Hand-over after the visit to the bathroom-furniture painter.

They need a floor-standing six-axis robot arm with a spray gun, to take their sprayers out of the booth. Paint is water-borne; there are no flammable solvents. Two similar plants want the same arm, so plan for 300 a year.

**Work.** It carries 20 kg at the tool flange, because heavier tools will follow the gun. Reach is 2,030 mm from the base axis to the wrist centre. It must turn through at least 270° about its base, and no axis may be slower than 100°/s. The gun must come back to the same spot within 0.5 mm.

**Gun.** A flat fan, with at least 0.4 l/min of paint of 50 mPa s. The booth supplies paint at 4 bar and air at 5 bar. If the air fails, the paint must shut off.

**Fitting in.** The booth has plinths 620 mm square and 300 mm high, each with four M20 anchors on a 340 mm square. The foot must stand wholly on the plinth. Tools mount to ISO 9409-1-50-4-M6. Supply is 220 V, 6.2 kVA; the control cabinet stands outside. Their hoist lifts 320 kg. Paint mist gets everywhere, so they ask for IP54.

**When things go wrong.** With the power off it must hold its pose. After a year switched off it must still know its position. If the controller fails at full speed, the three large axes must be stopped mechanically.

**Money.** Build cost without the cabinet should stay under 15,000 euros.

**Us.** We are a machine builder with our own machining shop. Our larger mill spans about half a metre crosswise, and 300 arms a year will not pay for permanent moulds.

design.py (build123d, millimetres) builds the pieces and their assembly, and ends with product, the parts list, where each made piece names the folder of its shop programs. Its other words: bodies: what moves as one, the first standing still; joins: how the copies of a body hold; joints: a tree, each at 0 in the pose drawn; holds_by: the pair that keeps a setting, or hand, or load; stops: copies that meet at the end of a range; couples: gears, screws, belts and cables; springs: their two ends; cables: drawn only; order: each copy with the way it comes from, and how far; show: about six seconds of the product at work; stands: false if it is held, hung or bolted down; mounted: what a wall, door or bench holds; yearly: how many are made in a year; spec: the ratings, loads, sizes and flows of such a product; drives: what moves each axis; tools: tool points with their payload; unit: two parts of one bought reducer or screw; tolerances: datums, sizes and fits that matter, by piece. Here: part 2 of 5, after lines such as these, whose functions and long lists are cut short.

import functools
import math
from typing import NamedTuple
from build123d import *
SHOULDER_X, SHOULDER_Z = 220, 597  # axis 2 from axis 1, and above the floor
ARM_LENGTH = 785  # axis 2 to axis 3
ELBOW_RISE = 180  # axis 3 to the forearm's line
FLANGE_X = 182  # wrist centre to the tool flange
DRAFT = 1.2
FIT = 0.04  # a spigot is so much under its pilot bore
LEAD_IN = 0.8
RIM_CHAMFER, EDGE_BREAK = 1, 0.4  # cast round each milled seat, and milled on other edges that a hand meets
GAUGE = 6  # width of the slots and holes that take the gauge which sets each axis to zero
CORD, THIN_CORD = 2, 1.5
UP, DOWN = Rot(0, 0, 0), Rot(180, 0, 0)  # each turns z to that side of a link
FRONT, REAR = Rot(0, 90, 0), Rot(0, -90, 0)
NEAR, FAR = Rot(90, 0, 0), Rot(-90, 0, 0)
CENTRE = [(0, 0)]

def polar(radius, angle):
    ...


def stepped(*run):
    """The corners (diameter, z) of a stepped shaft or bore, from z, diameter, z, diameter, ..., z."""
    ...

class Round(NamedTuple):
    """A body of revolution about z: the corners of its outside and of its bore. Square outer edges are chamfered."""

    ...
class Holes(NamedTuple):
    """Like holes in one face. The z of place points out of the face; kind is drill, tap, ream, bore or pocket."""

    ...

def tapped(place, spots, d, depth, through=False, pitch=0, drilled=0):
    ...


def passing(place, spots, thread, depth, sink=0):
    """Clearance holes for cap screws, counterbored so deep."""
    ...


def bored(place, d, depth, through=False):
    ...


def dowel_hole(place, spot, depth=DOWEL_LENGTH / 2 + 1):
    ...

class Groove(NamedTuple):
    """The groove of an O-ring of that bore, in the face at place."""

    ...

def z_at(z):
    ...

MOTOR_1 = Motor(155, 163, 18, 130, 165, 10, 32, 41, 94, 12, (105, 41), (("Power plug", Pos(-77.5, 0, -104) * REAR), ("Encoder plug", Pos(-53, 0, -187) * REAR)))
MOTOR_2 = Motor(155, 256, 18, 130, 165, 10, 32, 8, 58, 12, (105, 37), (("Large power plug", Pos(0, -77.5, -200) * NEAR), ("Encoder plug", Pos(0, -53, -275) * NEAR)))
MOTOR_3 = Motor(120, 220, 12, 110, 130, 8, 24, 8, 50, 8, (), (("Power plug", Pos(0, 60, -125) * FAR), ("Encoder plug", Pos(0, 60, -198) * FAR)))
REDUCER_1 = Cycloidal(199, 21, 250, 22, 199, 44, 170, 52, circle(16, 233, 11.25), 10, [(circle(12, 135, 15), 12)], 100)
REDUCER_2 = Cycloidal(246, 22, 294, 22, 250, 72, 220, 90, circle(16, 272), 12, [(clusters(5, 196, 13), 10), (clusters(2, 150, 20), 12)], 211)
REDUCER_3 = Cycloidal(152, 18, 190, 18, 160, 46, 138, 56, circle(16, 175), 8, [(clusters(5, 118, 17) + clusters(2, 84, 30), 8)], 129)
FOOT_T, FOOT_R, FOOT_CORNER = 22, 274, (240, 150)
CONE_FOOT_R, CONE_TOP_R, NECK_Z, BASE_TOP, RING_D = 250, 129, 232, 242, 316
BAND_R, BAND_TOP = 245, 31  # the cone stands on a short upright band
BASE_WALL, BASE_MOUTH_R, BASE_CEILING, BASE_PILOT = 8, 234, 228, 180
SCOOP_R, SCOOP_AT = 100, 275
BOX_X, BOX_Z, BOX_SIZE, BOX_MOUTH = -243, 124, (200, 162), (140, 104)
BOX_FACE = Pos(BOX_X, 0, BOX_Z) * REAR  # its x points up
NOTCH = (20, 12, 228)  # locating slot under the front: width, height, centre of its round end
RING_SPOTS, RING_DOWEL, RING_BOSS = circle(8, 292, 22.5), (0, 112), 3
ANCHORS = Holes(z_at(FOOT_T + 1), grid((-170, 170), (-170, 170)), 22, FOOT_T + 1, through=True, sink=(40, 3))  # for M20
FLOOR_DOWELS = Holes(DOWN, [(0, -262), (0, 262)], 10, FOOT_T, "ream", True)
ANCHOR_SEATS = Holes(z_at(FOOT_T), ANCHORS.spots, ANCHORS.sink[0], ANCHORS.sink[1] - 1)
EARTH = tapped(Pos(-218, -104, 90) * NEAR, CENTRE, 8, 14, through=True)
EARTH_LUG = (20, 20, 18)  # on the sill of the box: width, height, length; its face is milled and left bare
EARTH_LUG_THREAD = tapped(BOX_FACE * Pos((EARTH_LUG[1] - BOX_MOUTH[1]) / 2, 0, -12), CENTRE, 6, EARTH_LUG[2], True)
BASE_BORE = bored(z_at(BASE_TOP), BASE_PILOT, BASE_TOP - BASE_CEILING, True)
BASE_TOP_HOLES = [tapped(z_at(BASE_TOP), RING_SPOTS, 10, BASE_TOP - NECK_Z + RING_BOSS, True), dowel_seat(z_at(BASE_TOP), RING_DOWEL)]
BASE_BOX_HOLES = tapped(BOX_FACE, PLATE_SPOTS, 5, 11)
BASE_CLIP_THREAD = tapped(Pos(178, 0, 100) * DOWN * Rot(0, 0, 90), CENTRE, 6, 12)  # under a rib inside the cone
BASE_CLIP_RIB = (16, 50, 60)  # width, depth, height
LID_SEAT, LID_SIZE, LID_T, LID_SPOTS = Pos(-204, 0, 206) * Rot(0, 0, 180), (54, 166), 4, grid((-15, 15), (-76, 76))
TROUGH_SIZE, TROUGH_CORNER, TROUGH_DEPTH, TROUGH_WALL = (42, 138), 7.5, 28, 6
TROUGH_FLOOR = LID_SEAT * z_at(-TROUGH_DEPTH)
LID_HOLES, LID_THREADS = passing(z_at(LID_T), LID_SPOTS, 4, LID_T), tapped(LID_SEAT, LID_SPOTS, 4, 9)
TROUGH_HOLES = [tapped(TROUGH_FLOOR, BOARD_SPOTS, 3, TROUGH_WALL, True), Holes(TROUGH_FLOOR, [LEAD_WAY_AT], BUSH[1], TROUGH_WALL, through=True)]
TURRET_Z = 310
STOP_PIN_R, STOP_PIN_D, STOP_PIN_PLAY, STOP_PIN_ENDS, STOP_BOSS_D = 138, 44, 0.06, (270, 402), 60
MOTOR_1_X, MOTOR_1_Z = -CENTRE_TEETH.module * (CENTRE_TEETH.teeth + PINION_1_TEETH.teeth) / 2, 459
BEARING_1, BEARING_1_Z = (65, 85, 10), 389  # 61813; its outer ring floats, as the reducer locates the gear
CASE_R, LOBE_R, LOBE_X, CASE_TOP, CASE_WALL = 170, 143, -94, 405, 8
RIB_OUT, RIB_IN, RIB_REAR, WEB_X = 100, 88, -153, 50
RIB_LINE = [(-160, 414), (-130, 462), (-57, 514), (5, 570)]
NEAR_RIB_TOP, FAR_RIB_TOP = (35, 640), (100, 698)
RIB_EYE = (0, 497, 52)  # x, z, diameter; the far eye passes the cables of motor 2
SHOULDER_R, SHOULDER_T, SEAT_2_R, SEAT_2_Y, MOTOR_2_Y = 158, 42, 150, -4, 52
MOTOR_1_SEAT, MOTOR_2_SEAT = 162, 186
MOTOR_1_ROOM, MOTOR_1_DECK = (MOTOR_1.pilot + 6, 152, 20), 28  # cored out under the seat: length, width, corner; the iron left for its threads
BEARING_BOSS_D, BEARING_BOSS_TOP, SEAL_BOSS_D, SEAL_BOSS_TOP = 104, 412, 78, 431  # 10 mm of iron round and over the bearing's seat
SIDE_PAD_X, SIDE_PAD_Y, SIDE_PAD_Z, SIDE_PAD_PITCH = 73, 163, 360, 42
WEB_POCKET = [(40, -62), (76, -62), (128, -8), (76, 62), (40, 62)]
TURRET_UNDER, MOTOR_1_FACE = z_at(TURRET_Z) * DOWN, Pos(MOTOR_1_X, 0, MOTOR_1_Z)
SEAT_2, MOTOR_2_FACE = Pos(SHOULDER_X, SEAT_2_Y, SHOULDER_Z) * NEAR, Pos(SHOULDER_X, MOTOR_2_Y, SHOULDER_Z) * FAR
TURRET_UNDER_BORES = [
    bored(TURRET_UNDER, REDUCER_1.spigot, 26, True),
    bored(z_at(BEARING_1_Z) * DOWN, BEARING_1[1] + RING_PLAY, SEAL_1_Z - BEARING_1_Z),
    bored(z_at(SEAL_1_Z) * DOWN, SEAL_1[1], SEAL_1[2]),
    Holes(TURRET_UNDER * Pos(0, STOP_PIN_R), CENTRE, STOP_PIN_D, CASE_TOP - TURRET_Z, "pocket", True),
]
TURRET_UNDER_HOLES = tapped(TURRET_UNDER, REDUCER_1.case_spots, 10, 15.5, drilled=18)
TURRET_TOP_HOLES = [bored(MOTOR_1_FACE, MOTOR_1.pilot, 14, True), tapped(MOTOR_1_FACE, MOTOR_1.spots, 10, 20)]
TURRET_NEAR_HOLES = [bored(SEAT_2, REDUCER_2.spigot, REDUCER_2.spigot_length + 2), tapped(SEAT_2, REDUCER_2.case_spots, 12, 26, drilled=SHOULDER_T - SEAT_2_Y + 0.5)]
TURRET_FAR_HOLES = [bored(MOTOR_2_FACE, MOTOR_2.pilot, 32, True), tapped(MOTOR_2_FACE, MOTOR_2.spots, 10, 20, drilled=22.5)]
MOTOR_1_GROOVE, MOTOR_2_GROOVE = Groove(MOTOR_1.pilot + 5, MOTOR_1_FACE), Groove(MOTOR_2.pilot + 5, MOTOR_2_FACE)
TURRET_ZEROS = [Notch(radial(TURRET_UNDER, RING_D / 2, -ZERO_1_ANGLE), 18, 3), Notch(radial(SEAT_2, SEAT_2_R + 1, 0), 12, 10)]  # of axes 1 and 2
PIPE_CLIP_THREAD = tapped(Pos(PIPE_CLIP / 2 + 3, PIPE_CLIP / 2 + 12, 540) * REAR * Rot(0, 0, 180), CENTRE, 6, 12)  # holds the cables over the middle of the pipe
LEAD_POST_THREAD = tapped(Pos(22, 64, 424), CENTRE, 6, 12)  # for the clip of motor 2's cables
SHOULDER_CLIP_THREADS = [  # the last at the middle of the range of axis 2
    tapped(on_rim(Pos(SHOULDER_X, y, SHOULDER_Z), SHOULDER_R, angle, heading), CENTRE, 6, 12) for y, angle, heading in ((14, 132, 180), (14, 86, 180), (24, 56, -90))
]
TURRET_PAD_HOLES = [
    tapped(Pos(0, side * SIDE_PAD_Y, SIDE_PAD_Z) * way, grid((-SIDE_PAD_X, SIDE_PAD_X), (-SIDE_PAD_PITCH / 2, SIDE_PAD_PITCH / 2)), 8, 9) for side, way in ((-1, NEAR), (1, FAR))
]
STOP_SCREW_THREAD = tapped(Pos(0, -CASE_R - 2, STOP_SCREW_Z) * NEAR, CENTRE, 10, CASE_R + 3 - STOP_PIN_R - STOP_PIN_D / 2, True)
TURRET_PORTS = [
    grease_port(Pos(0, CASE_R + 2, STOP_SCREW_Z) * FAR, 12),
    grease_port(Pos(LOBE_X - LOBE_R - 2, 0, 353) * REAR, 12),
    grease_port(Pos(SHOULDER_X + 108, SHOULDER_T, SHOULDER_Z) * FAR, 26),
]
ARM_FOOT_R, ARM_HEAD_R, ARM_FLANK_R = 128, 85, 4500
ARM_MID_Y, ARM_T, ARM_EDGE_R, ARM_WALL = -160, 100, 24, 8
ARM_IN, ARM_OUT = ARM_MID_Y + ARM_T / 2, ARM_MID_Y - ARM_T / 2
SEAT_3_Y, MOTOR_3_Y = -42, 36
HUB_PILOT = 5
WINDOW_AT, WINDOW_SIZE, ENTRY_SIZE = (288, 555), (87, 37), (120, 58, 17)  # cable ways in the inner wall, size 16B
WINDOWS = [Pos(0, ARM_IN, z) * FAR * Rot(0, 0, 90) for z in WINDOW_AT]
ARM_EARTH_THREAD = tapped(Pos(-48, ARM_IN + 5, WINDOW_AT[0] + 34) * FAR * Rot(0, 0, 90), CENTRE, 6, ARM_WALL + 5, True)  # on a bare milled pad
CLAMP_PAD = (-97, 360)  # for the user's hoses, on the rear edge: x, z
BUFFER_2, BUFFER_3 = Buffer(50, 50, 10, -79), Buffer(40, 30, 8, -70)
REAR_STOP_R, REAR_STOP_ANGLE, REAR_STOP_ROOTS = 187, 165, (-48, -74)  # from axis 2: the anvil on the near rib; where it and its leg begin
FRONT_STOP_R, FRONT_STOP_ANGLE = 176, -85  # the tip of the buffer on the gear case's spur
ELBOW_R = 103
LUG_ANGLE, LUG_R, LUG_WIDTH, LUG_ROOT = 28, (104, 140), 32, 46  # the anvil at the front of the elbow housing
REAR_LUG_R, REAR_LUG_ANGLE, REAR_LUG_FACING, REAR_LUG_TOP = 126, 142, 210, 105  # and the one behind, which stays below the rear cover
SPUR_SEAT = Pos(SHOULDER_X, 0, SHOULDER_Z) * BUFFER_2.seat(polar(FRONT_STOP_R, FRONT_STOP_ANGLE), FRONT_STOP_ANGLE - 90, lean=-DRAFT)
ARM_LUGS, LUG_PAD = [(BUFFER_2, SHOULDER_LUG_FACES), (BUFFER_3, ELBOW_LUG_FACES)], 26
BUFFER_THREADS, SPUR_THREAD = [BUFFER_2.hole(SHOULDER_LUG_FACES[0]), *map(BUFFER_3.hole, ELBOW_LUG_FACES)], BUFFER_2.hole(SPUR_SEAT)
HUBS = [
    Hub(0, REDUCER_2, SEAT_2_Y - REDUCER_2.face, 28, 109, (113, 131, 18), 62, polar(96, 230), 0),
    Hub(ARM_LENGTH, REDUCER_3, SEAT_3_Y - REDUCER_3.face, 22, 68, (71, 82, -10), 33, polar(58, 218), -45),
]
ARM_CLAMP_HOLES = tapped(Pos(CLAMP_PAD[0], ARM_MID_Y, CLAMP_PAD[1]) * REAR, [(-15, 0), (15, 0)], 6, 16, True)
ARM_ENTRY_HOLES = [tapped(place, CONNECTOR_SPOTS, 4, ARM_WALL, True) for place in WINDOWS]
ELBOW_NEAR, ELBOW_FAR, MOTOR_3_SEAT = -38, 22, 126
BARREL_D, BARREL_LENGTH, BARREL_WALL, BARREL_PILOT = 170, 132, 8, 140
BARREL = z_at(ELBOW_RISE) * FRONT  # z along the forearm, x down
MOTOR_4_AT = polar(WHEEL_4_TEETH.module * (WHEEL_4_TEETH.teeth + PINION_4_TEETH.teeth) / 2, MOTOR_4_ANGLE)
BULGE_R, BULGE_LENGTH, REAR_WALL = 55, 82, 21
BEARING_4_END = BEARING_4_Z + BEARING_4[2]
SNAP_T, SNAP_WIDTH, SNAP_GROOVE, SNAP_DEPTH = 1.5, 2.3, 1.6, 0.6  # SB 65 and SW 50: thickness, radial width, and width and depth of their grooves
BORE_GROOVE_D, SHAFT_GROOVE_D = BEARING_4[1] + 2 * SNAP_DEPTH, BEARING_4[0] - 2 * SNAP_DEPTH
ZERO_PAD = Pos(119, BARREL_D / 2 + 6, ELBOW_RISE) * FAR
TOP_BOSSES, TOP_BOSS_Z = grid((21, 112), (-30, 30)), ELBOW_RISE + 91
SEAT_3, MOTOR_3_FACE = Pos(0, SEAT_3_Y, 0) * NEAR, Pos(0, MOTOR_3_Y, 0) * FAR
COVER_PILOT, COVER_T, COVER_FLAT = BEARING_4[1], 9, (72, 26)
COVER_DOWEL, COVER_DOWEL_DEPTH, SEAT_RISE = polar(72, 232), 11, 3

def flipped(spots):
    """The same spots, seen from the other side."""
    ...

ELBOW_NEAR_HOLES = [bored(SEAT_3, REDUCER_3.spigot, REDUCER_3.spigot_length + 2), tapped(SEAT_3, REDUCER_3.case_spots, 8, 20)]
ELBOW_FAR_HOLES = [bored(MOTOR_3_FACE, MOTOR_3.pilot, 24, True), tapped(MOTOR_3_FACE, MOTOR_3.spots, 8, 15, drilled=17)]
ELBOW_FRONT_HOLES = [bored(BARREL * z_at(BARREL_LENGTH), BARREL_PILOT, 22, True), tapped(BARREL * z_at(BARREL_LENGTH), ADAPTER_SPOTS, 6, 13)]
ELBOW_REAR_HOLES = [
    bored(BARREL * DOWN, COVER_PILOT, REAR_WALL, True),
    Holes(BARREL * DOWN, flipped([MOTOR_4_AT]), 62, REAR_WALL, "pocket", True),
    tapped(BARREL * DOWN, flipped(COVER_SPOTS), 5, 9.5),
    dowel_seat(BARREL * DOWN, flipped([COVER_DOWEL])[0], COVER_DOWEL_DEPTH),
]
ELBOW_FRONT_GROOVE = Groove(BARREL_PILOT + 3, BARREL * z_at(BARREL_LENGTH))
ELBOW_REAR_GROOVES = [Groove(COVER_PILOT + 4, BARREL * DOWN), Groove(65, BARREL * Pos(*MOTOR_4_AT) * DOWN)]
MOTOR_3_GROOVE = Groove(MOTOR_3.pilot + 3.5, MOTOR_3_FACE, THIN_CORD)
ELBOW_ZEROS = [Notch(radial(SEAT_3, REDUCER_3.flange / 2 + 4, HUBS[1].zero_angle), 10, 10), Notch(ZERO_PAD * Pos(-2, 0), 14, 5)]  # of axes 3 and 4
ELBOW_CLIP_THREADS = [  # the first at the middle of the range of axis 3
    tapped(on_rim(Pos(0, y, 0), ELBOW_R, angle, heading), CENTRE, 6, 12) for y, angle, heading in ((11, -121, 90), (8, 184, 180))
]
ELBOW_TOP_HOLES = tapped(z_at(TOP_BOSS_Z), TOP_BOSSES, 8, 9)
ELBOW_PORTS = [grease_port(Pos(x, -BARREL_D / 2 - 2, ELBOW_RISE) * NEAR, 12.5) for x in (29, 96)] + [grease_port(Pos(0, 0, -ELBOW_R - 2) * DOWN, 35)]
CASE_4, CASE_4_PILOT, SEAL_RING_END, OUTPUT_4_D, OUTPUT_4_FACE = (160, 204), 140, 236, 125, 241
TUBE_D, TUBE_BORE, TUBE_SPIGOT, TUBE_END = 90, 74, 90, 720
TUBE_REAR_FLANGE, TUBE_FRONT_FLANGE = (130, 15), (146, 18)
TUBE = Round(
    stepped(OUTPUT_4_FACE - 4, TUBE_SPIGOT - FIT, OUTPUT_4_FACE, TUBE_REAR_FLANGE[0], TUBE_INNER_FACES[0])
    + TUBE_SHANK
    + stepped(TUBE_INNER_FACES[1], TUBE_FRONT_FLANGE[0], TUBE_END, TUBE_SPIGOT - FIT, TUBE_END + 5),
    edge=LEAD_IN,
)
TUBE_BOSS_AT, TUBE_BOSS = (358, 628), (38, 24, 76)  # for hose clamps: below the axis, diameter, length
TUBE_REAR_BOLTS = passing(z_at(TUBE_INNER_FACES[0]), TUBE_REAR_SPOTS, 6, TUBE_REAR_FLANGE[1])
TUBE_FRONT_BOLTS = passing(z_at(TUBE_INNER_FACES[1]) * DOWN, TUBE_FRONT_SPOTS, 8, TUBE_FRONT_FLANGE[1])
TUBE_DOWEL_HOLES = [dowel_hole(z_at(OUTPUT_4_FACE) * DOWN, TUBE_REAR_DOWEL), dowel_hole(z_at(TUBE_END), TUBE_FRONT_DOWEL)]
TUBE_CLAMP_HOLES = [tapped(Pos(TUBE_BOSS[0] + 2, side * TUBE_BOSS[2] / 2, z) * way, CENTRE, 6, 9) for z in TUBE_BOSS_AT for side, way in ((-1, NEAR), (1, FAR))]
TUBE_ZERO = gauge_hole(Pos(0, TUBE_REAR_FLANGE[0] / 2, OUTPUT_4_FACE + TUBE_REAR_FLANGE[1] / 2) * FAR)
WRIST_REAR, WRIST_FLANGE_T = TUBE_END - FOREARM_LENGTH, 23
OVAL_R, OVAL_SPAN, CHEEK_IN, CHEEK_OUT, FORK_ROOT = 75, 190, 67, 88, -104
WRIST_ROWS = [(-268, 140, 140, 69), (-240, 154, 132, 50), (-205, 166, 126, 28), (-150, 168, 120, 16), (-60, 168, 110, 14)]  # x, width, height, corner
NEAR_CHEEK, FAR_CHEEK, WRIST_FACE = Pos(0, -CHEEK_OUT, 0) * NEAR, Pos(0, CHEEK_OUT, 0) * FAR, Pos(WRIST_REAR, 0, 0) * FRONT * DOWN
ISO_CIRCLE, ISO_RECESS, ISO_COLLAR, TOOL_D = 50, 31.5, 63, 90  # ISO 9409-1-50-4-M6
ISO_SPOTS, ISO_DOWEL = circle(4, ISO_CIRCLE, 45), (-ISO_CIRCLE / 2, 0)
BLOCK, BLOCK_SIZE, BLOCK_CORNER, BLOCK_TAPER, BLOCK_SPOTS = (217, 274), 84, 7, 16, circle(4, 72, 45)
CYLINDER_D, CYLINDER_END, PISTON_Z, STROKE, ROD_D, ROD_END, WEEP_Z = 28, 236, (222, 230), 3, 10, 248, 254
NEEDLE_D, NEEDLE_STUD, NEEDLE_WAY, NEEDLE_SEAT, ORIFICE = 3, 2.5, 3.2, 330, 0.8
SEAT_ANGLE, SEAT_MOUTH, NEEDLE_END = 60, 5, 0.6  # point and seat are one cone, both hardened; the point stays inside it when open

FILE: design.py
NEEDLE_PILOT, STEM_PILOT, TIP_PILOT, PILOT_LENGTH, PILOT_FIT = NEEDLE_D, 18, 8.5, 4, 0.02  # a plain pilot centres each threaded piece
FINE_PITCH, RELIEF = 1, 2  # of the gun's threads
STEM_D, STEM_LENGTH, TIP_STEM_D, TIP_STEM_LENGTH, RING_THREAD, RING_THREAD_LENGTH = 16, 15, 10, 11, 34, 8
NOZZLE_HEX, NOZZLE_HEX_END, NOZZLE_NECK, NOZZLE_END, CAP_PILOT, TIP_SEAT = 46, 296, 36, 322, 22, 320.5
PORTS_Z, PAINT_WAY, DUCT_D, AIR_DUCT_R, FAN_DUCT_R, FAN_ANGLE = 287, 5.5, 3.5, 7.75, 13.5, -30
PACKING_Z, GLAND_D, GLAND_LENGTH = (277, 283), 8, 8
TIP_END, TIP_D, TIP_FLATS, TIP_FLATS_Z, TIP_NOSE, AIR_RING = 335, 12, 10, 322, 2, 3.2
CAP_FLANGE, CAP_D, HORN_END, HORN_GAP, HORN_JET, HORN_ANGLE = (324, 326), 29, 343, 12, 1.5, 30
SPRING_D, SPRING_WIRE, SPRING_Z, SPRING_FREE = 14, 2, 199, 30
NOZZLE_REAR, STEM_SHOULDER, TIP_REAR = BLOCK[1] - STEM_LENGTH, BLOCK[1] - PILOT_LENGTH, TIP_SEAT - TIP_STEM_LENGTH - 2 - PILOT_LENGTH
TIP_GROOVE = Groove(TIP_PILOT - 2 * THIN_CORD, z_at(TIP_REAR), THIN_CORD)
TIP_FLOOR = TIP_REAR - TIP_GROOVE.depth
TIP_CORE_Z = TIP_FLOOR + PILOT_LENGTH + LEAD_IN


def on_seat(d):
    """The corner (diameter, z) of the seat's cone that is so wide."""
    return d, NEEDLE_SEAT - (d - ORIFICE) / 2 / math.tan(math.radians(SEAT_ANGLE / 2))


def undercut(d, shoulder, way=-1):
    """The relief between a thread of diameter d and its shoulder; the thread lies toward way."""
    low, high = sorted((shoulder, shoulder + way * RELIEF))
    return stepped(low, d - 1.6 * FINE_PITCH, high)


def fine_thread(place, d, drilled):
    return tapped(place, CENTRE, d, drilled - 1.6 * FINE_PITCH, pitch=FINE_PITCH, drilled=drilled)


def hose_port(place, sink=()):
    """G1/8."""
    return tapped(place, CENTRE, 9.73, 11 if sink else 9, pitch=0.907)._replace(sink=sink)


def duct(port, depth):
    return Holes(port.place, CENTRE, DUCT_D, depth)


def on_flat(angle):
    return Rot(0, 0, angle) * Pos(NOZZLE_HEX / 2, 0, PORTS_Z) * FRONT


GUN_ADAPTER = Round(
    stepped(FLANGE_X - 4, ISO_RECESS - FIT, FLANGE_X, TOOL_D, BLOCK[0], CYLINDER_D - FIT, PISTON_Z[0] - STROKE), stepped(FLANGE_X - 4, 0, SPRING_Z, SPRING_D + 1, PISTON_Z[0] - STROKE)
)
GUN_ADAPTER_BOLTS = passing(z_at(BLOCK[0]), ISO_SPOTS, 6, BLOCK[0] - FLANGE_X, sink=18)
GUN_ADAPTER_HOLES = [tapped(z_at(BLOCK[0]), BLOCK_SPOTS, 6, 12), dowel_hole(z_at(FLANGE_X) * DOWN, ISO_DOWEL)]
SPRING_VENT = Holes(Pos(TOOL_D / 2, 0, SPRING_Z + 6) * FRONT, CENTRE, 4.5, TOOL_D / 2 - 6)
BLOCK_BOLTS = passing(z_at(BLOCK[1]), BLOCK_SPOTS, 6, BLOCK[1] - BLOCK[0], sink=BLOCK[1] - BLOCK[0] - 15)
BLOCK_BORES = [bored(z_at(BLOCK[0]) * DOWN, CYLINDER_D, CYLINDER_END - BLOCK[0]), bored(z_at(CYLINDER_END) * DOWN, ROD_D, NOZZLE_REAR - 2 - CYLINDER_END, True)]
BLOCK_THREAD, BLOCK_PILOT = fine_thread(z_at(BLOCK[1]), STEM_D, STEM_LENGTH + 3.5), bored(z_at(BLOCK[1]), STEM_PILOT, PILOT_LENGTH + 0.5)
PILOT_PORTS = [hose_port(Pos(0, side * BLOCK_SIZE / 2, CYLINDER_END - 2) * way, (19, 2)) for side, way in ((-1, NEAR), (1, FAR))]  # the one not used is plugged
PILOT_DUCTS = [duct(port, BLOCK_SIZE / 2 - CYLINDER_D / 2 + 1) for port in PILOT_PORTS]
WEEP_HOLE = Holes(Pos(BLOCK_SIZE / 2, 0, WEEP_Z) * FRONT, CENTRE, 5, BLOCK_SIZE / 2 - 3)
PISTON = Round(stepped(PISTON_Z[0], CYLINDER_D - 0.1, PISTON_Z[1], ROD_D - 0.1, ROD_END), edge=0.3)
PISTON_GROOVES = [(PISTON_Z[0] + 3, PISTON_Z[0] + 5.5, CYLINDER_D - 3.3), (ROD_END - 4.5, ROD_END - 2.5, ROD_D - 2.4)]  # from, to, floor
PISTON_THREAD = tapped(z_at(ROD_END), CENTRE, NEEDLE_STUD, PILOT_LENGTH + 8)
PISTON_PILOT = Holes(z_at(ROD_END), CENTRE, NEEDLE_PILOT, PILOT_LENGTH, "ream", drilled=PILOT_LENGTH + 2)  # the stud's run-out lies past the reamed part
NEEDLE_SHOULDER = ROD_END - PILOT_LENGTH
NEEDLE_REAR, NEEDLE_THREAD = NEEDLE_SHOULDER - 7, 5.6
NEEDLE = Round(stepped(NEEDLE_REAR, NEEDLE_STUD, NEEDLE_SHOULDER) + [(NEEDLE_D, NEEDLE_SHOULDER), on_seat(NEEDLE_D), on_seat(NEEDLE_END)], edge=0.3)
NOZZLE = Round(
    stepped(NOZZLE_REAR, STEM_D, STEM_SHOULDER - RELIEF)
    + undercut(STEM_D, STEM_SHOULDER)
    + stepped(STEM_SHOULDER, STEM_PILOT - PILOT_FIT, BLOCK[1])
    + [(NOZZLE_HEX - 1, BLOCK[1]), (54, BLOCK[1] + 2.5), (54, NOZZLE_HEX_END - 2.5), (NOZZLE_HEX - 1, NOZZLE_HEX_END)]
    + stepped(NOZZLE_HEX_END, NOZZLE_NECK, NOZZLE_END - RING_THREAD_LENGTH - RELIEF)
    + undercut(RING_THREAD, NOZZLE_END - RING_THREAD_LENGTH - RELIEF, 1)
    + stepped(NOZZLE_END - RING_THREAD_LENGTH, RING_THREAD, NOZZLE_END),
    stepped(NOZZLE_REAR, 0, TIP_FLOOR, TIP_PILOT, TIP_FLOOR + PILOT_LENGTH) + stepped(TIP_CORE_Z, TIP_STEM_D - FINE_PITCH, TIP_SEAT, CAP_PILOT, NOZZLE_END),
    0.2,
)
NOZZLE_BORES = [  # the paint comes in at the packing, so that flushing sweeps its whole way
    fine_thread(z_at(TIP_SEAT), TIP_STEM_D, TIP_SEAT - TIP_CORE_Z),
    Holes(z_at(TIP_SEAT), CENTRE, PAINT_WAY, TIP_SEAT - PACKING_Z[1] - 1.5),
    tapped(z_at(NOZZLE_REAR) * DOWN, CENTRE, GLAND_D, PACKING_Z[0] - NOZZLE_REAR + 2, pitch=FINE_PITCH, drilled=PACKING_Z[1] - NOZZLE_REAR),
    Holes(z_at(PACKING_Z[1]) * DOWN, CENTRE, NEEDLE_WAY, 1.5, through=True),
]
PAINT_PORT, AIR_PORT, FAN_PORT = (hose_port(on_flat(angle)) for angle in (90, -90, FAN_ANGLE))
PORT_DUCTS = [duct(PAINT_PORT, NOZZLE_HEX / 2 - 2), duct(AIR_PORT, NOZZLE_HEX / 2 - AIR_DUCT_R + 1)]
AIR_DUCTS = [Holes(z_at(z), [polar(r, angle)], DUCT_D, z - PORTS_Z) for z, r, angle in ((TIP_SEAT, AIR_DUCT_R, -90), (NOZZLE_END, FAN_DUCT_R, FAN_ANGLE))]
TIP = Round(
    [(TIP_PILOT - 0.6, TIP_REAR)]
    + stepped(TIP_REAR + 0.3, TIP_PILOT - PILOT_FIT, TIP_SEAT - TIP_STEM_LENGTH, TIP_STEM_D, TIP_SEAT - RELIEF)
    + undercut(TIP_STEM_D, TIP_SEAT)
    + stepped(TIP_SEAT, TIP_D, NEEDLE_SEAT - 3)
    + stepped(TIP_END - 2, TIP_NOSE, TIP_END),
    stepped(TIP_REAR, PAINT_WAY, on_seat(SEAT_MOUTH)[1]) + [on_seat(SEAT_MOUTH)] + stepped(NEEDLE_SEAT, ORIFICE, TIP_END),
    0,
)
AIR_CAP = Round(  # its spigot parts the two airs; the fan air runs round it under the flange
    [(CAP_PILOT - 0.6, TIP_SEAT)]
    + stepped(TIP_SEAT + 0.3, CAP_PILOT - FIT, CAP_FLANGE[0], RING_THREAD - 1.2, CAP_FLANGE[1], CAP_D, TIP_END)
    + [(CAP_D - 3, HORN_END - 3), (CAP_D - 10, HORN_END)],
    stepped(TIP_SEAT, 19, CAP_FLANGE[0], 16, TIP_END - 3.3) + stepped(TIP_END - 1, AIR_RING, HORN_END),
    0,
)
HORN_SLOPE = 5  # the top of each horn leans back so far down, square to its jet
HORN_FEEDS = [Holes(Rot(0, 0, angle) * Pos(12.4, 0, CAP_FLANGE[0]) * Rot(0, 170, 0) * z_at(0.5), CENTRE, 2.5, 16.5) for angle in (90, -90)]
HORN_JETS = [Holes(Rot(0, 0, angle) * Pos(HORN_GAP / 2, 0, HORN_END - HORN_SLOPE) * Rot(0, HORN_ANGLE - 90, 0) * Pos(1.7, 0), CENTRE, HORN_JET, 3.6) for angle in (90, -90)]
CAP_RING_REAR = NOZZLE_END - RING_THREAD_LENGTH + 0.5
CAP_RING = Round(stepped(CAP_RING_REAR, 38, CAP_FLANGE[1] + 3), stepped(CAP_RING_REAR, RING_THREAD - FINE_PITCH, CAP_FLANGE[1], CAP_D + 0.2, CAP_FLANGE[1] + 3), 0.4)
CAP_RING_THREAD = tapped(z_at(CAP_RING_REAR) * DOWN, CENTRE, RING_THREAD, RING_THREAD_LENGTH + 1.5, pitch=FINE_PITCH, drilled=CAP_FLANGE[1] - CAP_RING_REAR)


# ================================================================ features that many pieces share
def drill(*groups):
    for holes in groups:
        cutter = holes.cutter()
        with Locations([holes.place * Pos(x, y) for x, y in holes.spots]):
            add(cutter, mode=Mode.SUBTRACT)


def turn(shape, place=UP, mode=Mode.ADD):
    with BuildPart(mode=Mode.PRIVATE) as body:
        revolve(shape.section(), Axis.Z)
    add(body.part.moved(place), mode=mode)


def groove(*grooves):
    for g in grooves:
        turn(Round(stepped(-g.depth, g.bore + 2 * g.width, 0), stepped(-g.depth, g.bore, 0), 0), g.place, Mode.SUBTRACT)


def neck(low, high, floor):
    """A groove round a shaft."""
    turn(Round(stepped(low, 2 * floor, high), stepped(low, floor, high), 0), mode=Mode.SUBTRACT)


def notch(*notches):
    for slot in notches:
        with BuildSketch(Plane(slot.place * Pos(slot.length / 2, 0, 1)), mode=Mode.PRIVATE) as outline:
            SlotCenterToCenter(slot.length, GAUGE)
        extrude(outline.sketch, -slot.depth - 1, mode=Mode.SUBTRACT)


def cavity(*run, place=UP):
    """A stepped round body without chamfers, as a core forms it."""
    turn(Round(stepped(*run), edge=0), place)


def drawn(sketch, *depths):
    """A side view on the parting plane, extruded with draft to each depth along y."""
    with BuildPart() as whole:
        for depth in depths:
            way = Vector(0, math.copysign(1, depth), 0)
            with BuildPart() as half:
                extrude(sketch, abs(depth), dir=way)
                walls = half.faces().filter_by(lambda f: abs(f.normal_at().Y) < 0.5)
                draft(walls, Plane(sketch.face().center(), z_dir=way), DRAFT)
    return whole.part


def blend(part, radius, keep=lambda edge: True):
    """Fillets the seams that the last feature made."""
    fillet(part.edges(Select.NEW).filter_by(keep), radius)


def pad(sketch, height, radius=0):
    """A raised pad with draft. Its rim is rounded, or chamfered if it is a seat."""
    with BuildPart(mode=Mode.PRIVATE) as raised:
        extrude(sketch, height, taper=3)
        rim = raised.faces().sort_by(Axis(sketch.face().center(), sketch.face().normal_at()))[-1].edges()
        if radius:
            fillet(rim, radius)
        else:
            chamfer(rim, RIM_CHAMFER)
    add(raised.part)


def round_seat(place, d, height):
    """A raised round seat with draft and a chamfered rim, d across at its root."""
    top = d - 2 * height * math.tan(math.radians(3))
    turn(Round([(d, -height), (top, -RIM_CHAMFER), (top - 2 * RIM_CHAMFER, 0)], edge=0), place)


def face_at(part, place):
    """The largest flat face in the plane of a place."""
    plane = Plane(place)
    return part.faces().filter_by(plane).filter_by(lambda f: abs(plane.to_local_coords(f.center()).Z) < 0.01).sort_by(SortBy.AREA)[-1]


def break_rim(part, *places, by=RIM_CHAMFER):
    for place in places:
        chamfer(face_at(part, place).outer_wire().edges(), by)


def break_mouths(holes):
    for x, y in holes.spots:
        turn(Round([(holes.d, -EDGE_BREAK), (holes.d + 2 * EDGE_BREAK + 1, 0.5)], edge=0), holes.place * Pos(x, y), Mode.SUBTRACT)


def stop_block(outline, buffer):
    """A lug or an anvil: drawn from the plane of its outline past the buffer, with draft about the buffer's axis."""
    root = outline.face().center().Y
    way = Vector(0, math.copysign(1, buffer.y - root), 0)
    with BuildPart() as block:
        extrude(outline, abs(buffer.y - root) + buffer.d / 2, dir=way)
        draft(block.faces().filter_by(lambda f: abs(f.normal_at().Y) < 0.5), Plane((0, buffer.y, 0), z_dir=way), DRAFT)
    return block.part


def side_plane(y=0):
    """The plane of a link's side view: x forward, z up, facing the near side."""
    return Plane.XZ.offset(-y)


# ================================================================ base
def cone_radius(z):
    return CONE_FOOT_R - (CONE_FOOT_R - CONE_TOP_R) * (z - FOOT_T) / (NECK_Z - FOOT_T)


def scoop_d(z):
    return 2 * SCOOP_R + (z - 120) / 22


def scoop(grow=0):
    """The hollow over an anchor; grown by a wall, what backs it inside."""
    floor = -60 if grow else FOOT_T - 1
    with BuildPart() as hollow:
        turn(Round([(scoop_d(z) + 2 * grow, z) for z in (floor, 200)], edge=0), Pos(SCOOP_AT, 0))
        if not grow:
            fillet(hollow.edges().sort_by(Axis.Z)[0], 20)
    return hollow.part


def box_section(x, shrink=0):
    with BuildSketch(Plane.YZ.offset(x)) as section:
        with Locations((0, BOX_Z)):
            Trapezoid(BOX_SIZE[0] + 4 - 2 * shrink, BOX_SIZE[1] - 2 * shrink, 90 - DRAFT)
        fillet(section.vertices(), 30 - shrink)
    return section.sketch


def foot_outline():
    with BuildSketch() as foot:
        with BuildLine():
            a, b = FOOT_CORNER
            for quarter in range(4):
                start, middle, end, corner = (Vector(p).rotate(Axis.Z, 90 * quarter) for p in ((a, -b), (FOOT_R, 0), (a, b), (b, a)))
                ThreePointArc(start, middle, end)
                Line(end, corner)
        make_face()
        fillet(foot.vertices(), 12)
    return foot.sketch


@functools.cache
def base_skin():
    with BuildPart() as skin:
        with BuildSketch(Plane.XZ) as cone:
            Polygon((0, -20), (cone_radius(-20), -20), (CONE_TOP_R, NECK_Z), (RING_D / 2, NECK_Z), (RING_D / 2 - 0.25, BASE_TOP), (0, BASE_TOP), align=None)
            chamfer(cone.vertices().sort_by_distance((RING_D / 2, BASE_TOP))[0], RIM_CHAMFER)
            fillet(cone.vertices().filter_by(lambda v: abs(v.X - CONE_TOP_R) < 1), 4)
        revolve(axis=Axis.Z)
        with PolarLocations(0, 4, 45):
            add(scoop(), mode=Mode.SUBTRACT)
        blend(skin, 6)
        with BuildSketch(Plane.XY.offset(-BAND_TOP)):
            Circle(BAND_R + 1)
        extrude(amount=BASE_TOP + 2 * BAND_TOP, taper=DRAFT, mode=Mode.INTERSECT)
        with BuildPart() as box:
            extrude(box_section(BOX_X), -BOX_X - 60)
            break_rim(box, BOX_FACE)
        blend(skin, 5, lambda edge: edge.center().Z > 150)
        split(bisect_by=Plane.XY.offset(FOOT_T - 2))
        with BuildPart() as foot:
            extrude(foot_outline(), FOOT_T, taper=DRAFT)
            fillet(foot.edges().group_by(Axis.Z)[-1], 2)
        with BuildSketch(Plane(LID_SEAT * z_at(-9)), mode=Mode.PRIVATE) as seat:
            RectangleRounded(LID_SIZE[0] + 3, LID_SIZE[1] + 3, 9.5)
        pad(seat.sketch, 9)
        with Locations([Pos(x, y, NECK_Z) for x, y in RING_SPOTS]):
            Cylinder(9.5, 2 * RING_BOSS)
        with Locations(EARTH.place * z_at(-3)):
            Cylinder(10, 6)
    return skin.part


def earth_lug(stock=0):
    width, height, length = EARTH_LUG
    with BuildPart() as lug:
        with Locations(EARTH_LUG_THREAD.place * Pos(height / 2, 0, stock)):
            Box(2 * height + 2, width, length + stock, align=(Align.MAX, Align.CENTER, Align.MAX))
    return lug.part


def trough_outline(shrink=0):
    with BuildSketch() as outline:
        RectangleRounded(*(side - 2 * shrink for side in TROUGH_SIZE), TROUGH_CORNER)
    return outline.sketch


@functools.cache
def base_room():
    """The core: the inside of the cone and of the connector box, running out through their three mouths."""
    slope = cone_radius(0) - cone_radius(1)
    inner = lambda z: cone_radius(z) - BASE_WALL * math.hypot(1, slope)
    knee = FOOT_T + (inner(FOOT_T) - BASE_MOUTH_R) / slope
    neck = BASE_PILOT / 2 - 3
    with BuildPart() as room:
        with BuildSketch(Plane.XZ) as half:
            Polygon((0, -40), (BASE_MOUTH_R, -40), (BASE_MOUTH_R, knee), (inner(BASE_CEILING), BASE_CEILING), (neck, BASE_CEILING), (neck - 2, BASE_TOP + 30), (0, BASE_TOP + 30), align=None)
            fillet(half.vertices().filter_by(lambda v: abs(v.X - inner(BASE_CEILING)) < 1), 6)
        revolve(axis=Axis.Z)
        with PolarLocations(0, 4, 45):
            add(scoop(BASE_WALL), mode=Mode.SUBTRACT)
        extrude(box_section(BOX_X + 17, BASE_WALL + 2), 140)
        with BuildSketch(Plane.YZ.offset(BOX_X - 20)):
            with Locations((0, BOX_Z)):
                RectangleRounded(*BOX_MOUTH, 10)
        extrude(amount=40)
        add(earth_lug(), mode=Mode.SUBTRACT)
        with BuildPart(mode=Mode.SUBTRACT) as trough:
            with Locations(TROUGH_FLOOR * z_at(-TROUGH_WALL)):
                Box(TROUGH_SIZE[0] + 2 * TROUGH_WALL, BOX_SIZE[0], TROUGH_DEPTH, align=(Align.CENTER, Align.CENTER, Align.MIN))
            fillet(trough.edges().filter_by(Axis.Y).group_by(Axis.Z)[0], 3)
        with Locations(BASE_CLIP_THREAD.place * Pos(0, BASE_CLIP_RIB[0] / 2)):
            Box(*BASE_CLIP_RIB, align=(Align.CENTER, Align.MAX, Align.MAX), mode=Mode.SUBTRACT)
    return room.part


def base_mouth(grow=0, z=0):
    """The opening in the foot, between the backs of the scoops."""
    with BuildSketch(Plane.XY.offset(z)) as mouth:
        Circle(BASE_MOUTH_R + grow)
        with PolarLocations(SCOOP_AT, 4, 45):
            Circle(scoop_d(0) / 2 + BASE_WALL - grow, mode=Mode.SUBTRACT)
    return mouth.sketch


def make_base():
    with BuildPart() as base:
        add(base_skin())
        break_rim(base, DOWN, by=EDGE_BREAK)
        add(base_room(), mode=Mode.SUBTRACT)
        loft([base_mouth(EDGE_BREAK), base_mouth(-EDGE_BREAK, 2 * EDGE_BREAK)], ruled=True, mode=Mode.SUBTRACT)
        width, height, end = NOTCH
        with BuildSketch():
            with Locations((end + 40, 0)):
                SlotOverall(100, width)
        extrude(amount=height, mode=Mode.SUBTRACT)
        extrude(trough_outline().moved(TROUGH_FLOOR), TROUGH_DEPTH, mode=Mode.SUBTRACT)
        drill(BASE_BORE, *BASE_TOP_HOLES, BASE_BOX_HOLES, ANCHORS, FLOOR_DOWELS, EARTH, EARTH_LUG_THREAD, BASE_CLIP_THREAD, LID_THREADS, *TROUGH_HOLES)
        break_mouths(ANCHOR_SEATS)
    return base.part


# ================================================================ turret
def case_outline(z, shrink=0):
    """The gear case from above: round about axis 1, with a lobe round motor 1."""
    angle = 90 + math.degrees(math.asin((CASE_R - LOBE_R) / -LOBE_X))
    (ax, ay), (bx, by) = polar(CASE_R - shrink, angle), polar(LOBE_R - shrink, angle)
    with BuildSketch(Plane.XY.offset(z)) as outline:
        with BuildLine():
            ThreePointArc((ax, -ay), (CASE_R - shrink, 0), (ax, ay))
            Line((ax, ay), (LOBE_X + bx, by))
            ThreePointArc((LOBE_X + bx, by), (LOBE_X - LOBE_R + shrink, 0), (LOBE_X + bx, -by))
            Line((LOBE_X + bx, -by), (ax, -ay))
        make_face()
    return outline.sketch


def rib_profile(front):
    with BuildSketch(side_plane()) as profile:
        Polygon(*([(RIB_LINE[0][0], 380)] + RIB_LINE + front + [(front[-1][0], 380)])[::-1], align=None)
        for (x, z), radius in zip(RIB_LINE[1:], (50, 250, 250)):
            fillet(profile.vertices().sort_by_distance((x, z))[0], radius)
    return profile.sketch


def ribs():
    """Two ribs and the web between them. The near one clears reducer 2, and carries the rear anvil of axis 2."""
    clear = [(SHOULDER_X + x, SHOULDER_Z + z) for x, z in (polar(SHOULDER_R + 4, a) for a in (REAR_STOP_ANGLE + 2, 180, 196, 212, 228, 244, 252))]
    near = drawn(rib_profile([NEAR_RIB_TOP, *clear]), -RIB_OUT - 5)
    far = drawn(rib_profile([FAR_RIB_TOP, (clear[-1][0], FAR_RIB_TOP[1])]), RIB_OUT + 5)
    with BuildPart() as walls:
        with BuildSketch(Plane.XY.offset(390)) as plan:
            rear = [(RIB_REAR, RIB_OUT), (RIB_REAR, RIB_IN), (WEB_X, RIB_IN)]
            Polygon((60, -RIB_OUT), (148, -4), (148, 24), (112, 30), (70, RIB_OUT), *rear, *flipped(rear)[::-1], align=None)
            fillet(plan.vertices().filter_by(lambda v: v.X < 100 and v.X > 0), 24)
            fillet(plan.vertices().filter_by(lambda v: v.X > 100 or v.X < -100), 5.5)
        extrude(amount=330)
        add(near + far, mode=Mode.INTERSECT)
    return walls.part


def turret_stops():
    """Of axis 2: the anvil on the near rib, the leg under it, and the spur that carries the front buffer."""
    half, (x, _, z) = BUFFER_2.d / 2, SPUR_SEAT.position
    face = Pos(SHOULDER_X, SHOULDER_Z) * Rot(0, 0, REAR_STOP_ANGLE) * Pos(REAR_STOP_R, 0)
    with BuildSketch(side_plane(REAR_STOP_ROOTS[0])) as anvil:
        with Locations(face):
            Polygon((-half, 0), (half, 0), (half, 14), (-half - 4, 56), align=None)
    with BuildSketch(side_plane(REAR_STOP_ROOTS[1])) as leg:
        with Locations(face):
            Polygon((-half, 0), (half, 0), (half, 14), (12, 96), (-half - 12, 96), (-half - 4, 56), align=None)
    with BuildSketch(side_plane()) as spur:
        with Locations(Pos(x, z) * Rot(0, 0, FRONT_STOP_ANGLE + 90)):
            Polygon((0, -half), (0, half), (-14, half), (-112, 4), (-112, -12), (-60, -half - 18), align=None)
    return [stop_block(outline.sketch, BUFFER_2) for outline in (anvil, leg, spur)]


def clip_boss(thread, length):
    with BuildPart() as boss:
        turn(Round([(24, -length), (20, 0)], edge=0), thread.place)
    return boss.part


def pipe_clip_boss():
    """It stands in the pocket behind the web."""
    return clip_boss(PIPE_CLIP_THREAD, 50)


def shoulder_outline():
    at = lambda angle: Vector(SHOULDER_X, SHOULDER_Z) + Vector(polar(SHOULDER_R, angle))
    with BuildSketch(side_plane()) as outline:
        with BuildLine():
            rim = ThreePointArc(at(180), at(60), at(-52))
            slope = Line(rim @ 1, rim @ 1 + (rim % 1) * 130)
            throat = TangentArc(slope @ 1, (CASE_R - 3, 325), tangent=slope % 1)
            Polyline(throat @ 1, (CASE_R - 8, 325), (CASE_R - 8, 398), (at(180).X, 398), at(180))
        make_face()
    return outline.sketch


@functools.cache
def turret_skin():
    with BuildPart() as skin:
        extrude(case_outline(TURRET_Z), CASE_TOP + 1 - TURRET_Z)
        with BuildSketch(Plane.YZ) as roof:
            drop = 200 * math.tan(math.radians(DRAFT))
            Polygon((-200, 300), (200, 300), (200, CASE_TOP - drop), (0, CASE_TOP), (-200, CASE_TOP - drop), align=None)
            fillet(roof.vertices().sort_by(Axis.Y)[-1], 150)
        extrude(amount=300, both=True, mode=Mode.INTERSECT)
        fillet(skin.edges().filter_by(lambda e: e.bounding_box().min.Z > 395 and e.length < 350), 7)
        break_rim(skin, TURRET_UNDER)
        add(ribs())
        blend(skin, 6)
        with BuildPart() as shoulder:
            add(drawn(shoulder_outline(), SHOULDER_T))
            fillet(shoulder.edges().group_by(Axis.Y)[-1].filter_by(lambda e: e.length > 100 and e.center().X > CASE_R), 7)
        with BuildSketch(Plane.XY.offset(398)):
            with Locations((MOTOR_1_X, 0)):
                RectangleRounded(MOTOR_1_SEAT + 4, 2 * RIB_IN + 2, 26)
        extrude(amount=MOTOR_1_Z - 4 - 398)
        with BuildSketch(Plane(MOTOR_1_FACE)):
            RectangleRounded(MOTOR_1_SEAT, MOTOR_1_SEAT, 20)
        extrude(amount=-5)
        break_rim(skin, MOTOR_1_FACE)
        turn(Round(stepped(398, BEARING_BOSS_D, BEARING_BOSS_TOP, SEAL_BOSS_D, SEAL_BOSS_TOP), edge=2))
        round_seat(SEAT_2, 2 * SEAT_2_R, 1 - SEAT_2_Y)
        with BuildSketch(Plane(MOTOR_2_FACE * z_at(SHOULDER_T - MOTOR_2_Y - 1)), mode=Mode.PRIVATE) as seat:
            RectangleRounded(MOTOR_2_SEAT, MOTOR_2_SEAT, 30)
        pad(seat.sketch, MOTOR_2_Y - SHOULDER_T + 1)
        for holes in TURRET_PAD_HOLES:
            for x in (-SIDE_PAD_X, SIDE_PAD_X):
                with BuildSketch(Plane(holes.place * Pos(x, 0, -28)), mode=Mode.PRIVATE) as oval:
                    SlotCenterToCenter(SIDE_PAD_PITCH, 33, rotation=90)
                pad(oval.sketch, 28, 3)
        for port in (STOP_SCREW_THREAD, *TURRET_PORTS[:2]):
            turn(Round([(26, -5), (20, 0)], edge=0), port.place)
        add([*turret_stops(), clip_boss(LEAD_POST_THREAD, 24)])
    return skin.part

@functools.cache
def turret_room():
    """The core of the gear case, running out through the seats of the reducer, the pipe and motor 1."""
    with BuildPart() as room:
        extrude(case_outline(TURRET_Z + CASE_WALL, CASE_WALL), CASE_TOP - TURRET_Z - 2 * CASE_WALL - 2)
        fillet(room.edges().filter_by(Axis.Z, reverse=True), 6)
        with BuildPart() as under_seat:
            with BuildSketch(Plane(MOTOR_1_FACE * z_at(-MOTOR_1_DECK))):
                RectangleRounded(*MOTOR_1_ROOM)
            extrude(amount=-50)
            fillet(under_seat.edges().group_by(Axis.Z)[-1], 6)
        turn(Round(stepped(TURRET_Z, 258, TURRET_Z + 26), edge=4), mode=Mode.SUBTRACT)
        turn(Round(stepped(BEARING_1_Z, BEARING_BOSS_D, CASE_TOP), edge=2), mode=Mode.SUBTRACT)
        with Locations([Pos(x, side * (SIDE_PAD_Y - 8), SIDE_PAD_Z) for x in (-SIDE_PAD_X, SIDE_PAD_X) for side in (-1, 1)]):
            Cylinder(11, 90, mode=Mode.SUBTRACT)
        turn(Round(stepped(TURRET_Z, STOP_BOSS_D, CASE_TOP), edge=0), Pos(0, -STOP_PIN_R), Mode.SUBTRACT)
        cavity(TURRET_Z - 35, REDUCER_1.spigot - 6, TURRET_Z + 40, 56, 470)
        cavity(370, MOTOR_1.pilot + 4, MOTOR_1_Z - 14, MOTOR_1.pilot - 6, MOTOR_1_Z + 30, place=Pos(MOTOR_1_X, 0))
    return room.part


@functools.cache
def shoulder_room():
    with BuildPart() as room:
        cavity(-85, MOTOR_2.pilot - 6, -REDUCER_2.spigot_length - 3, REDUCER_2.spigot - 6, 30, place=SEAT_2)
    return room.part


def turret_ways():
    """Cored out: a pocket behind the web, and the eyes in the ribs."""
    with BuildPart() as ways:
        with BuildSketch(Plane.XY.offset(CASE_TOP + 8)) as plan:
            Polygon(*WEB_POCKET, align=None)
            fillet(plan.vertices().filter_by(lambda v: v.X > WEB_X), 14)
        extrude(amount=160)
        with Locations(Pos(SHOULDER_X, 0, SHOULDER_Z) * NEAR):
            Cylinder(SHOULDER_R + 18, 2 * RIB_OUT, mode=Mode.SUBTRACT)
        with Locations(Pos(RIB_EYE[0], 0, RIB_EYE[1]) * NEAR):
            Cylinder(RIB_EYE[2] / 2, 2 * RIB_OUT + 4)
    return ways.part


def make_turret():
    with BuildPart() as turret:
        add(turret_skin())
        add([turret_room(), shoulder_room(), turret_ways()], mode=Mode.SUBTRACT)
        add(pipe_clip_boss())
        drill(*TURRET_UNDER_BORES, TURRET_UNDER_HOLES, *TURRET_TOP_HOLES, *TURRET_NEAR_HOLES, *TURRET_FAR_HOLES, *TURRET_PAD_HOLES, *TURRET_PORTS)
        drill(STOP_SCREW_THREAD, SPUR_THREAD, PIPE_CLIP_THREAD, LEAD_POST_THREAD, *SHOULDER_CLIP_THREADS)
        groove(MOTOR_1_GROOVE, MOTOR_2_GROOVE)
        notch(*TURRET_ZEROS)
    return turret.part


# ================================================================ lower arm
def arm_outline(shrink=0):
    """Two round ends, and hollow flanks that touch both."""
    foot, head, flank = ARM_FOOT_R - shrink, ARM_HEAD_R - shrink, ARM_FLANK_R + shrink
    along = ((flank + foot) ** 2 - (flank + head) ** 2 + ARM_LENGTH**2) / (2 * ARM_LENGTH)
    centre, top = Vector(math.sqrt((flank + foot) ** 2 - along**2), along), Vector(0, ARM_LENGTH)
    low, high = centre.normalized() * foot, top + (centre - top).normalized() * head
    waist = centre - Vector(flank, 0)
    across = lambda p: Vector(-p.X, p.Y)
    with BuildSketch(side_plane(ARM_MID_Y)) as outline:
        with BuildLine():
            ThreePointArc(across(low), (0, -foot), low)
            ThreePointArc(low, waist, high)
            ThreePointArc(high, (0, ARM_LENGTH + head), across(high))
            ThreePointArc(across(high), across(waist), across(low))
        make_face()
    return outline.sketch


def recess(hub):
    """The well round a hub's screws: round at its floor, drawn out along the arm at its mouth."""
    across, along, shift = hub.mouth
    with BuildPart() as well:
        with BuildSketch(Plane(hub.floor_place * z_at(2))):
            Circle(hub.recess)
        with BuildSketch(Plane(Pos(0, ARM_OUT - 4, hub.z + shift) * NEAR)):
            Ellipse(across, along)
        loft(ruled=True)
    return well.part


def lug_outline(buffer, faces):
    """A stop lug of the arm, from one of its faces to the other."""
    corners = [(face * Pos(side * (buffer.d / 2 + 3), 0)).position for face in faces for side in (-1, 1)]
    with BuildSketch(side_plane(ARM_MID_Y)) as outline:
        Polygon(*[(corner.X, corner.Z) for corner in corners], align=None)
        add(side_plane(ARM_MID_Y).to_local_coords(arm_outline(9)), mode=Mode.INTERSECT)
        fillet(outline.vertices(), 4)
    return outline.sketch


@functools.cache
def arm_beam():
    with BuildPart() as beam:
        add(drawn(arm_outline(), ARM_T / 2, -ARM_T / 2))
        fillet(beam.edges().group_by(Axis.Y)[0] + beam.edges().group_by(Axis.Y)[-1], ARM_EDGE_R)
    return beam.part


@functools.cache
def arm_skin():
    with BuildPart() as skin:
        add(arm_beam())
        for (buffer, faces), radius in zip(ARM_LUGS, (6, 10)):
            add(stop_block(lug_outline(buffer, faces), buffer))
            blend(skin, radius)
        for hub in HUBS:
            rim = hub.reducer.carrier + 22
            turn(Round([(rim + 3, -42), (rim, HUB_PILOT - RIM_CHAMFER), (rim - 2 * RIM_CHAMFER, HUB_PILOT)], [(0, -42), (0, -10), (2 * hub.relief - 4, -10), (2 * hub.relief, HUB_PILOT)], 0), hub.seat)
            turn(Round([(2 * hub.relief - 4, -10), (2 * hub.relief, HUB_PILOT)], edge=0), hub.seat, Mode.SUBTRACT)
        for z in (170, 678):  # pads for the labels of the axes
            with BuildSketch(Plane(Pos(0, ARM_OUT + 1, z) * NEAR), mode=Mode.PRIVATE) as mark:
                RectangleRounded(40, 28, 6)
            pad(mark.sketch, 4, 1.5)
        round_seat(ARM_EARTH_THREAD.place, 24, 7)
        with BuildPart() as clamp_pad:
            with BuildSketch(side_plane(ARM_MID_Y), mode=Mode.PRIVATE) as side:
                with Locations((CLAMP_PAD[0] + 12, CLAMP_PAD[1])):
                    RectangleRounded(24, 58, 5)
            add(drawn(side.sketch, 14, -14))
            fillet(clamp_pad.edges().group_by(Axis.Y)[0] + clamp_pad.edges().group_by(Axis.Y)[-1], 4)
        add([recess(hub) for hub in HUBS], mode=Mode.SUBTRACT)
    return skin.part


@functools.cache
def arm_room():
    """The core of the beam, running out through the two cable ways."""
    with BuildPart() as room:
        extrude(arm_outline(ARM_WALL + 0.5), ARM_T / 2 - ARM_WALL, both=True)
        fillet(room.edges().filter_by(Axis.Y, reverse=True), ARM_EDGE_R - ARM_WALL)
        for hub in HUBS:
            across, along, shift = hub.mouth
            with Locations(Pos(0, ARM_MID_Y, hub.z) * NEAR):
                Cylinder(along + abs(shift) + ARM_WALL - 2, ARM_T, mode=Mode.SUBTRACT)
        for lug in ARM_LUGS:  # a pad behind each lug ties it to its hub
            extrude(offset(lug_outline(*lug), 16, mode=Mode.PRIVATE).moved(Pos(0, ARM_T / 2, 0)), LUG_PAD, dir=(0, -1, 0), mode=Mode.SUBTRACT)
        for place in WINDOWS:
            with BuildSketch(Plane(place * z_at(-ARM_WALL - 2))):
                RectangleRounded(*WINDOW_SIZE, 10)
            extrude(amount=45, taper=3)
    return room.part


def make_lower_arm():
    with BuildPart() as arm:
        add(arm_skin())
        add(arm_room(), mode=Mode.SUBTRACT)
        for hub in HUBS:
            drill(hub.pilot, hub.floor_face, hub.dish, *hub.bolts, hub.port, hub.dowel_hole)
            break_mouths(hub.dish)
            notch(hub.zero)
        drill(*BUFFER_THREADS, *ARM_ENTRY_HOLES, ARM_CLAMP_HOLES, ARM_EARTH_THREAD)
    return arm.part


# ================================================================ elbow housing
def rear_cover_outline():
    """Round the barrel and round motor 4, with a flat over the ring of axis 3."""
    with BuildSketch() as outline:
        Circle(BARREL_D / 2 - 1.5)
        with Locations(MOTOR_4_AT):
            Circle(BULGE_R - 2)
        with Locations(COVER_FLAT):
            Rectangle(60, 120, align=(Align.MIN, Align.MAX), mode=Mode.SUBTRACT)
        fillet(outline.vertices(), 5.5)
    return outline.sketch


def elbow_anvils():
    """What the buffers of axis 3 meet: a block in front, and behind a wedge that lies along the ring, its root as wide as the housing."""
    with BuildSketch(side_plane()) as front:
        with Locations(Rot(0, 0, LUG_ANGLE)):
            Polygon((LUG_R[0], -LUG_WIDTH / 2), (LUG_R[1], -LUG_WIDTH / 2), (LUG_R[1], LUG_WIDTH / 2), (LUG_R[0], LUG_ROOT), align=None)
        fillet(front.vertices(), 3)
    middle, along = Vector(polar(REAR_LUG_R, REAR_LUG_ANGLE)), Vector(polar(1, REAR_LUG_FACING - 90))
    top = middle + along * ((REAR_LUG_TOP - middle.Y) / along.Y)
    with BuildSketch(side_plane()) as rear:
        Polygon(middle - along * BUFFER_3.d, (-34, ELBOW_R - 20), (-34, REAR_LUG_TOP), top, align=None)
        Circle(ELBOW_R - 1, mode=Mode.SUBTRACT)
        fillet(rear.vertices().filter_by(lambda v: v.X < -60), 3)
    blocks = [stop_block(outline.sketch, BUFFER_3) for outline in (front, rear)]
    return [block + drawn(Sketch(block.faces().sort_by(Axis.Y)[-1:]), 12) for block in blocks]


@functools.cache
def elbow_skin():
    with BuildSketch(side_plane()) as neck:
        with BuildLine():
            ring = ThreePointArc(polar(ELBOW_R, 86), (-ELBOW_R, 0), polar(ELBOW_R, -4))
            Polyline(ring @ 1, ring @ 1 + (ring % 1) * 70, (122, 100), (122, 150), ((ring @ 0).X, 150), ring @ 0)
        make_face()
        fillet(neck.vertices().filter_by(lambda v: v.X > 100 and 30 < v.Y < 120), 25)
    with BuildSketch(side_plane()) as side:
        with Locations((0, ELBOW_RISE - MOTOR_4_AT[0])):
            RectangleRounded(2 * BULGE_LENGTH, 2 * BULGE_R + 3, 46)
    with BuildPart() as skin:
        turn(Round(stepped(-100, BARREL_D, BARREL_LENGTH), edge=0), BARREL * Rot(0, 0, 220))
        with BuildPart() as bulge:
            add(drawn(side.sketch, MOTOR_4_AT[1] + BULGE_R))
            fillet(bulge.edges().group_by(Axis.Y)[-1], 42)
        blend(skin, 8, lambda edge: edge.center().Y > 1)
        split(bisect_by=Plane.YZ.offset(SEAT_RISE))
        extrude(rear_cover_outline().moved(BARREL), SEAT_RISE + 1, dir=(1, 0, 0))
        break_rim(skin, BARREL, BARREL * z_at(BARREL_LENGTH))
        with BuildPart() as joint:
            add(drawn(neck.sketch, ELBOW_NEAR, ELBOW_FAR))
            fillet(joint.edges().group_by(Axis.Y)[-1].filter_by(lambda e: e.center().Z < 120), 6)
        for anvil in elbow_anvils():
            add(anvil)
            blend(skin, 3, lambda edge: abs(edge.bounding_box().min.Y - ELBOW_NEAR) < 0.1 and abs(edge.bounding_box().max.Y - ELBOW_NEAR) < 0.1)
        round_seat(SEAT_3, REDUCER_3.flange + 6, 5)
        with BuildSketch(Plane(MOTOR_3_FACE * z_at(ELBOW_FAR - MOTOR_3_Y - 1)), mode=Mode.PRIVATE) as seat:
            RectangleRounded(MOTOR_3_SEAT + 2, MOTOR_3_SEAT + 2, 16)
        pad(seat.sketch, MOTOR_3_Y - ELBOW_FAR + 1)
        for x, y in TOP_BOSSES:
            turn(Round([(26, -22), (21, 0)], edge=0), Pos(x, y, TOP_BOSS_Z) * Rot(0, 0, math.copysign(90, y)))
        for port in ELBOW_PORTS:
            turn(Round([(26, -5), (20, 0)], edge=0), port.place)
        with BuildSketch(Plane(ZERO_PAD * z_at(-9)), mode=Mode.PRIVATE) as mark:
            RectangleRounded(18, 18, 3)
        pad(mark.sketch, 9)
    return skin.part


@functools.cache
def barrel_room():
    with BuildPart() as room:
        cavity(-35, COVER_PILOT - 6, REAR_WALL, 126, REAR_WALL + 6, BARREL_D - 2 * BARREL_WALL - 4, BARREL_LENGTH - 22, BARREL_PILOT - 6, BARREL_LENGTH + 35, place=BARREL)
        turn(Round(stepped(REAR_WALL, 2 * BULGE_R - 26, 62), edge=8), BARREL * Pos(*MOTOR_4_AT))
    return room.part


@functools.cache
def elbow_room():
    with BuildPart() as room:
        cavity(SEAT_3_Y - MOTOR_3_Y - 30, MOTOR_3.pilot - 6, SEAT_3_Y - MOTOR_3_Y + 24, REDUCER_3.spigot - 6, 30, place=SEAT_3)
    return room.part


def make_elbow_housing():
    with BuildPart() as elbow:
        add(elbow_skin())
        add([barrel_room(), elbow_room()], mode=Mode.SUBTRACT)
        drill(*ELBOW_NEAR_HOLES, *ELBOW_FAR_HOLES, *ELBOW_FRONT_HOLES, *ELBOW_REAR_HOLES, ELBOW_TOP_HOLES, *ELBOW_CLIP_THREADS, *ELBOW_PORTS)
        groove(ELBOW_FRONT_GROOVE, *ELBOW_REAR_GROOVES, MOTOR_3_GROOVE)
        turn(Round(stepped(BEARING_4_END, BORE_GROOVE_D, BEARING_4_END + SNAP_GROOVE), edge=0), BARREL, Mode.SUBTRACT)
        notch(*ELBOW_ZEROS)
    return elbow.part


# ================================================================ forearm tube
@functools.cache
def tube_skin():
    below, d, length = TUBE_BOSS
    with BuildPart() as skin:
        turn(TUBE)
        for z in TUBE_BOSS_AT:
            turn(Round([(d - 2, -length / 2), (d + 1, 0), (d - 2, length / 2)], edge=0), Pos(below + 2, 0, z) * NEAR)
    return skin.part


def make_forearm_tube():
    with BuildPart() as tube:
        add(tube_skin())
        turn(Round(stepped(OUTPUT_4_FACE - 10, TUBE_BORE, TUBE_END + 10), edge=0), mode=Mode.SUBTRACT)
        drill(TUBE_REAR_BOLTS, TUBE_FRONT_BOLTS, *TUBE_DOWEL_HOLES, *TUBE_CLAMP_HOLES, TUBE_ZERO)
    return tube.part


# ================================================================ wrist body, covers and head
def oval(plane, shrink=0):
    with BuildSketch(plane) as outline:
        with Locations((-OVAL_SPAN / 2, 0)):
            SlotCenterToCenter(OVAL_SPAN, 2 * (OVAL_R - shrink))
    return outline.sketch


def fork_gap(root, half_width):
    """The room between the cheeks, with draft from the middle plane."""
    with BuildPart() as gap:
        with BuildSketch():
            with Locations((root + 300, 0)):
                RectangleRounded(600, 2 * half_width, 36)
        extrude(amount=80)
        draft(gap.faces().filter_by(lambda f: abs(f.normal_at().Z) < 0.5), Plane.XY, -DRAFT)
        mirror(about=Plane.XY)
    return gap.part


@functools.cache
def wrist_skin():
    with BuildPart() as skin:
        extrude(oval(side_plane()), CHEEK_OUT, both=True)
        add(fork_gap(WRIST_REAR - 100, CHEEK_IN), mode=Mode.SUBTRACT)
        with BuildPart() as block:
            for x, width, height, corner in WRIST_ROWS:
                with BuildSketch(Plane.YZ.offset(x)):
                    RectangleRounded(width, height, corner)
            loft()
            add(fork_gap(FORK_ROOT, CHEEK_IN + 4), mode=Mode.SUBTRACT)
        blend(skin, 3, lambda edge: abs(edge.center().Z) > 40 and edge.center().X > -235)
        turn(Round(stepped(WRIST_REAR, TUBE_FRONT_FLANGE[0], WRIST_REAR + WRIST_FLANGE_T) + [(132, WRIST_REAR + WRIST_FLANGE_T + 14)], edge=0), FRONT)
        break_rim(skin, NEAR_CHEEK, FAR_CHEEK, WRIST_FACE)
    return skin.part
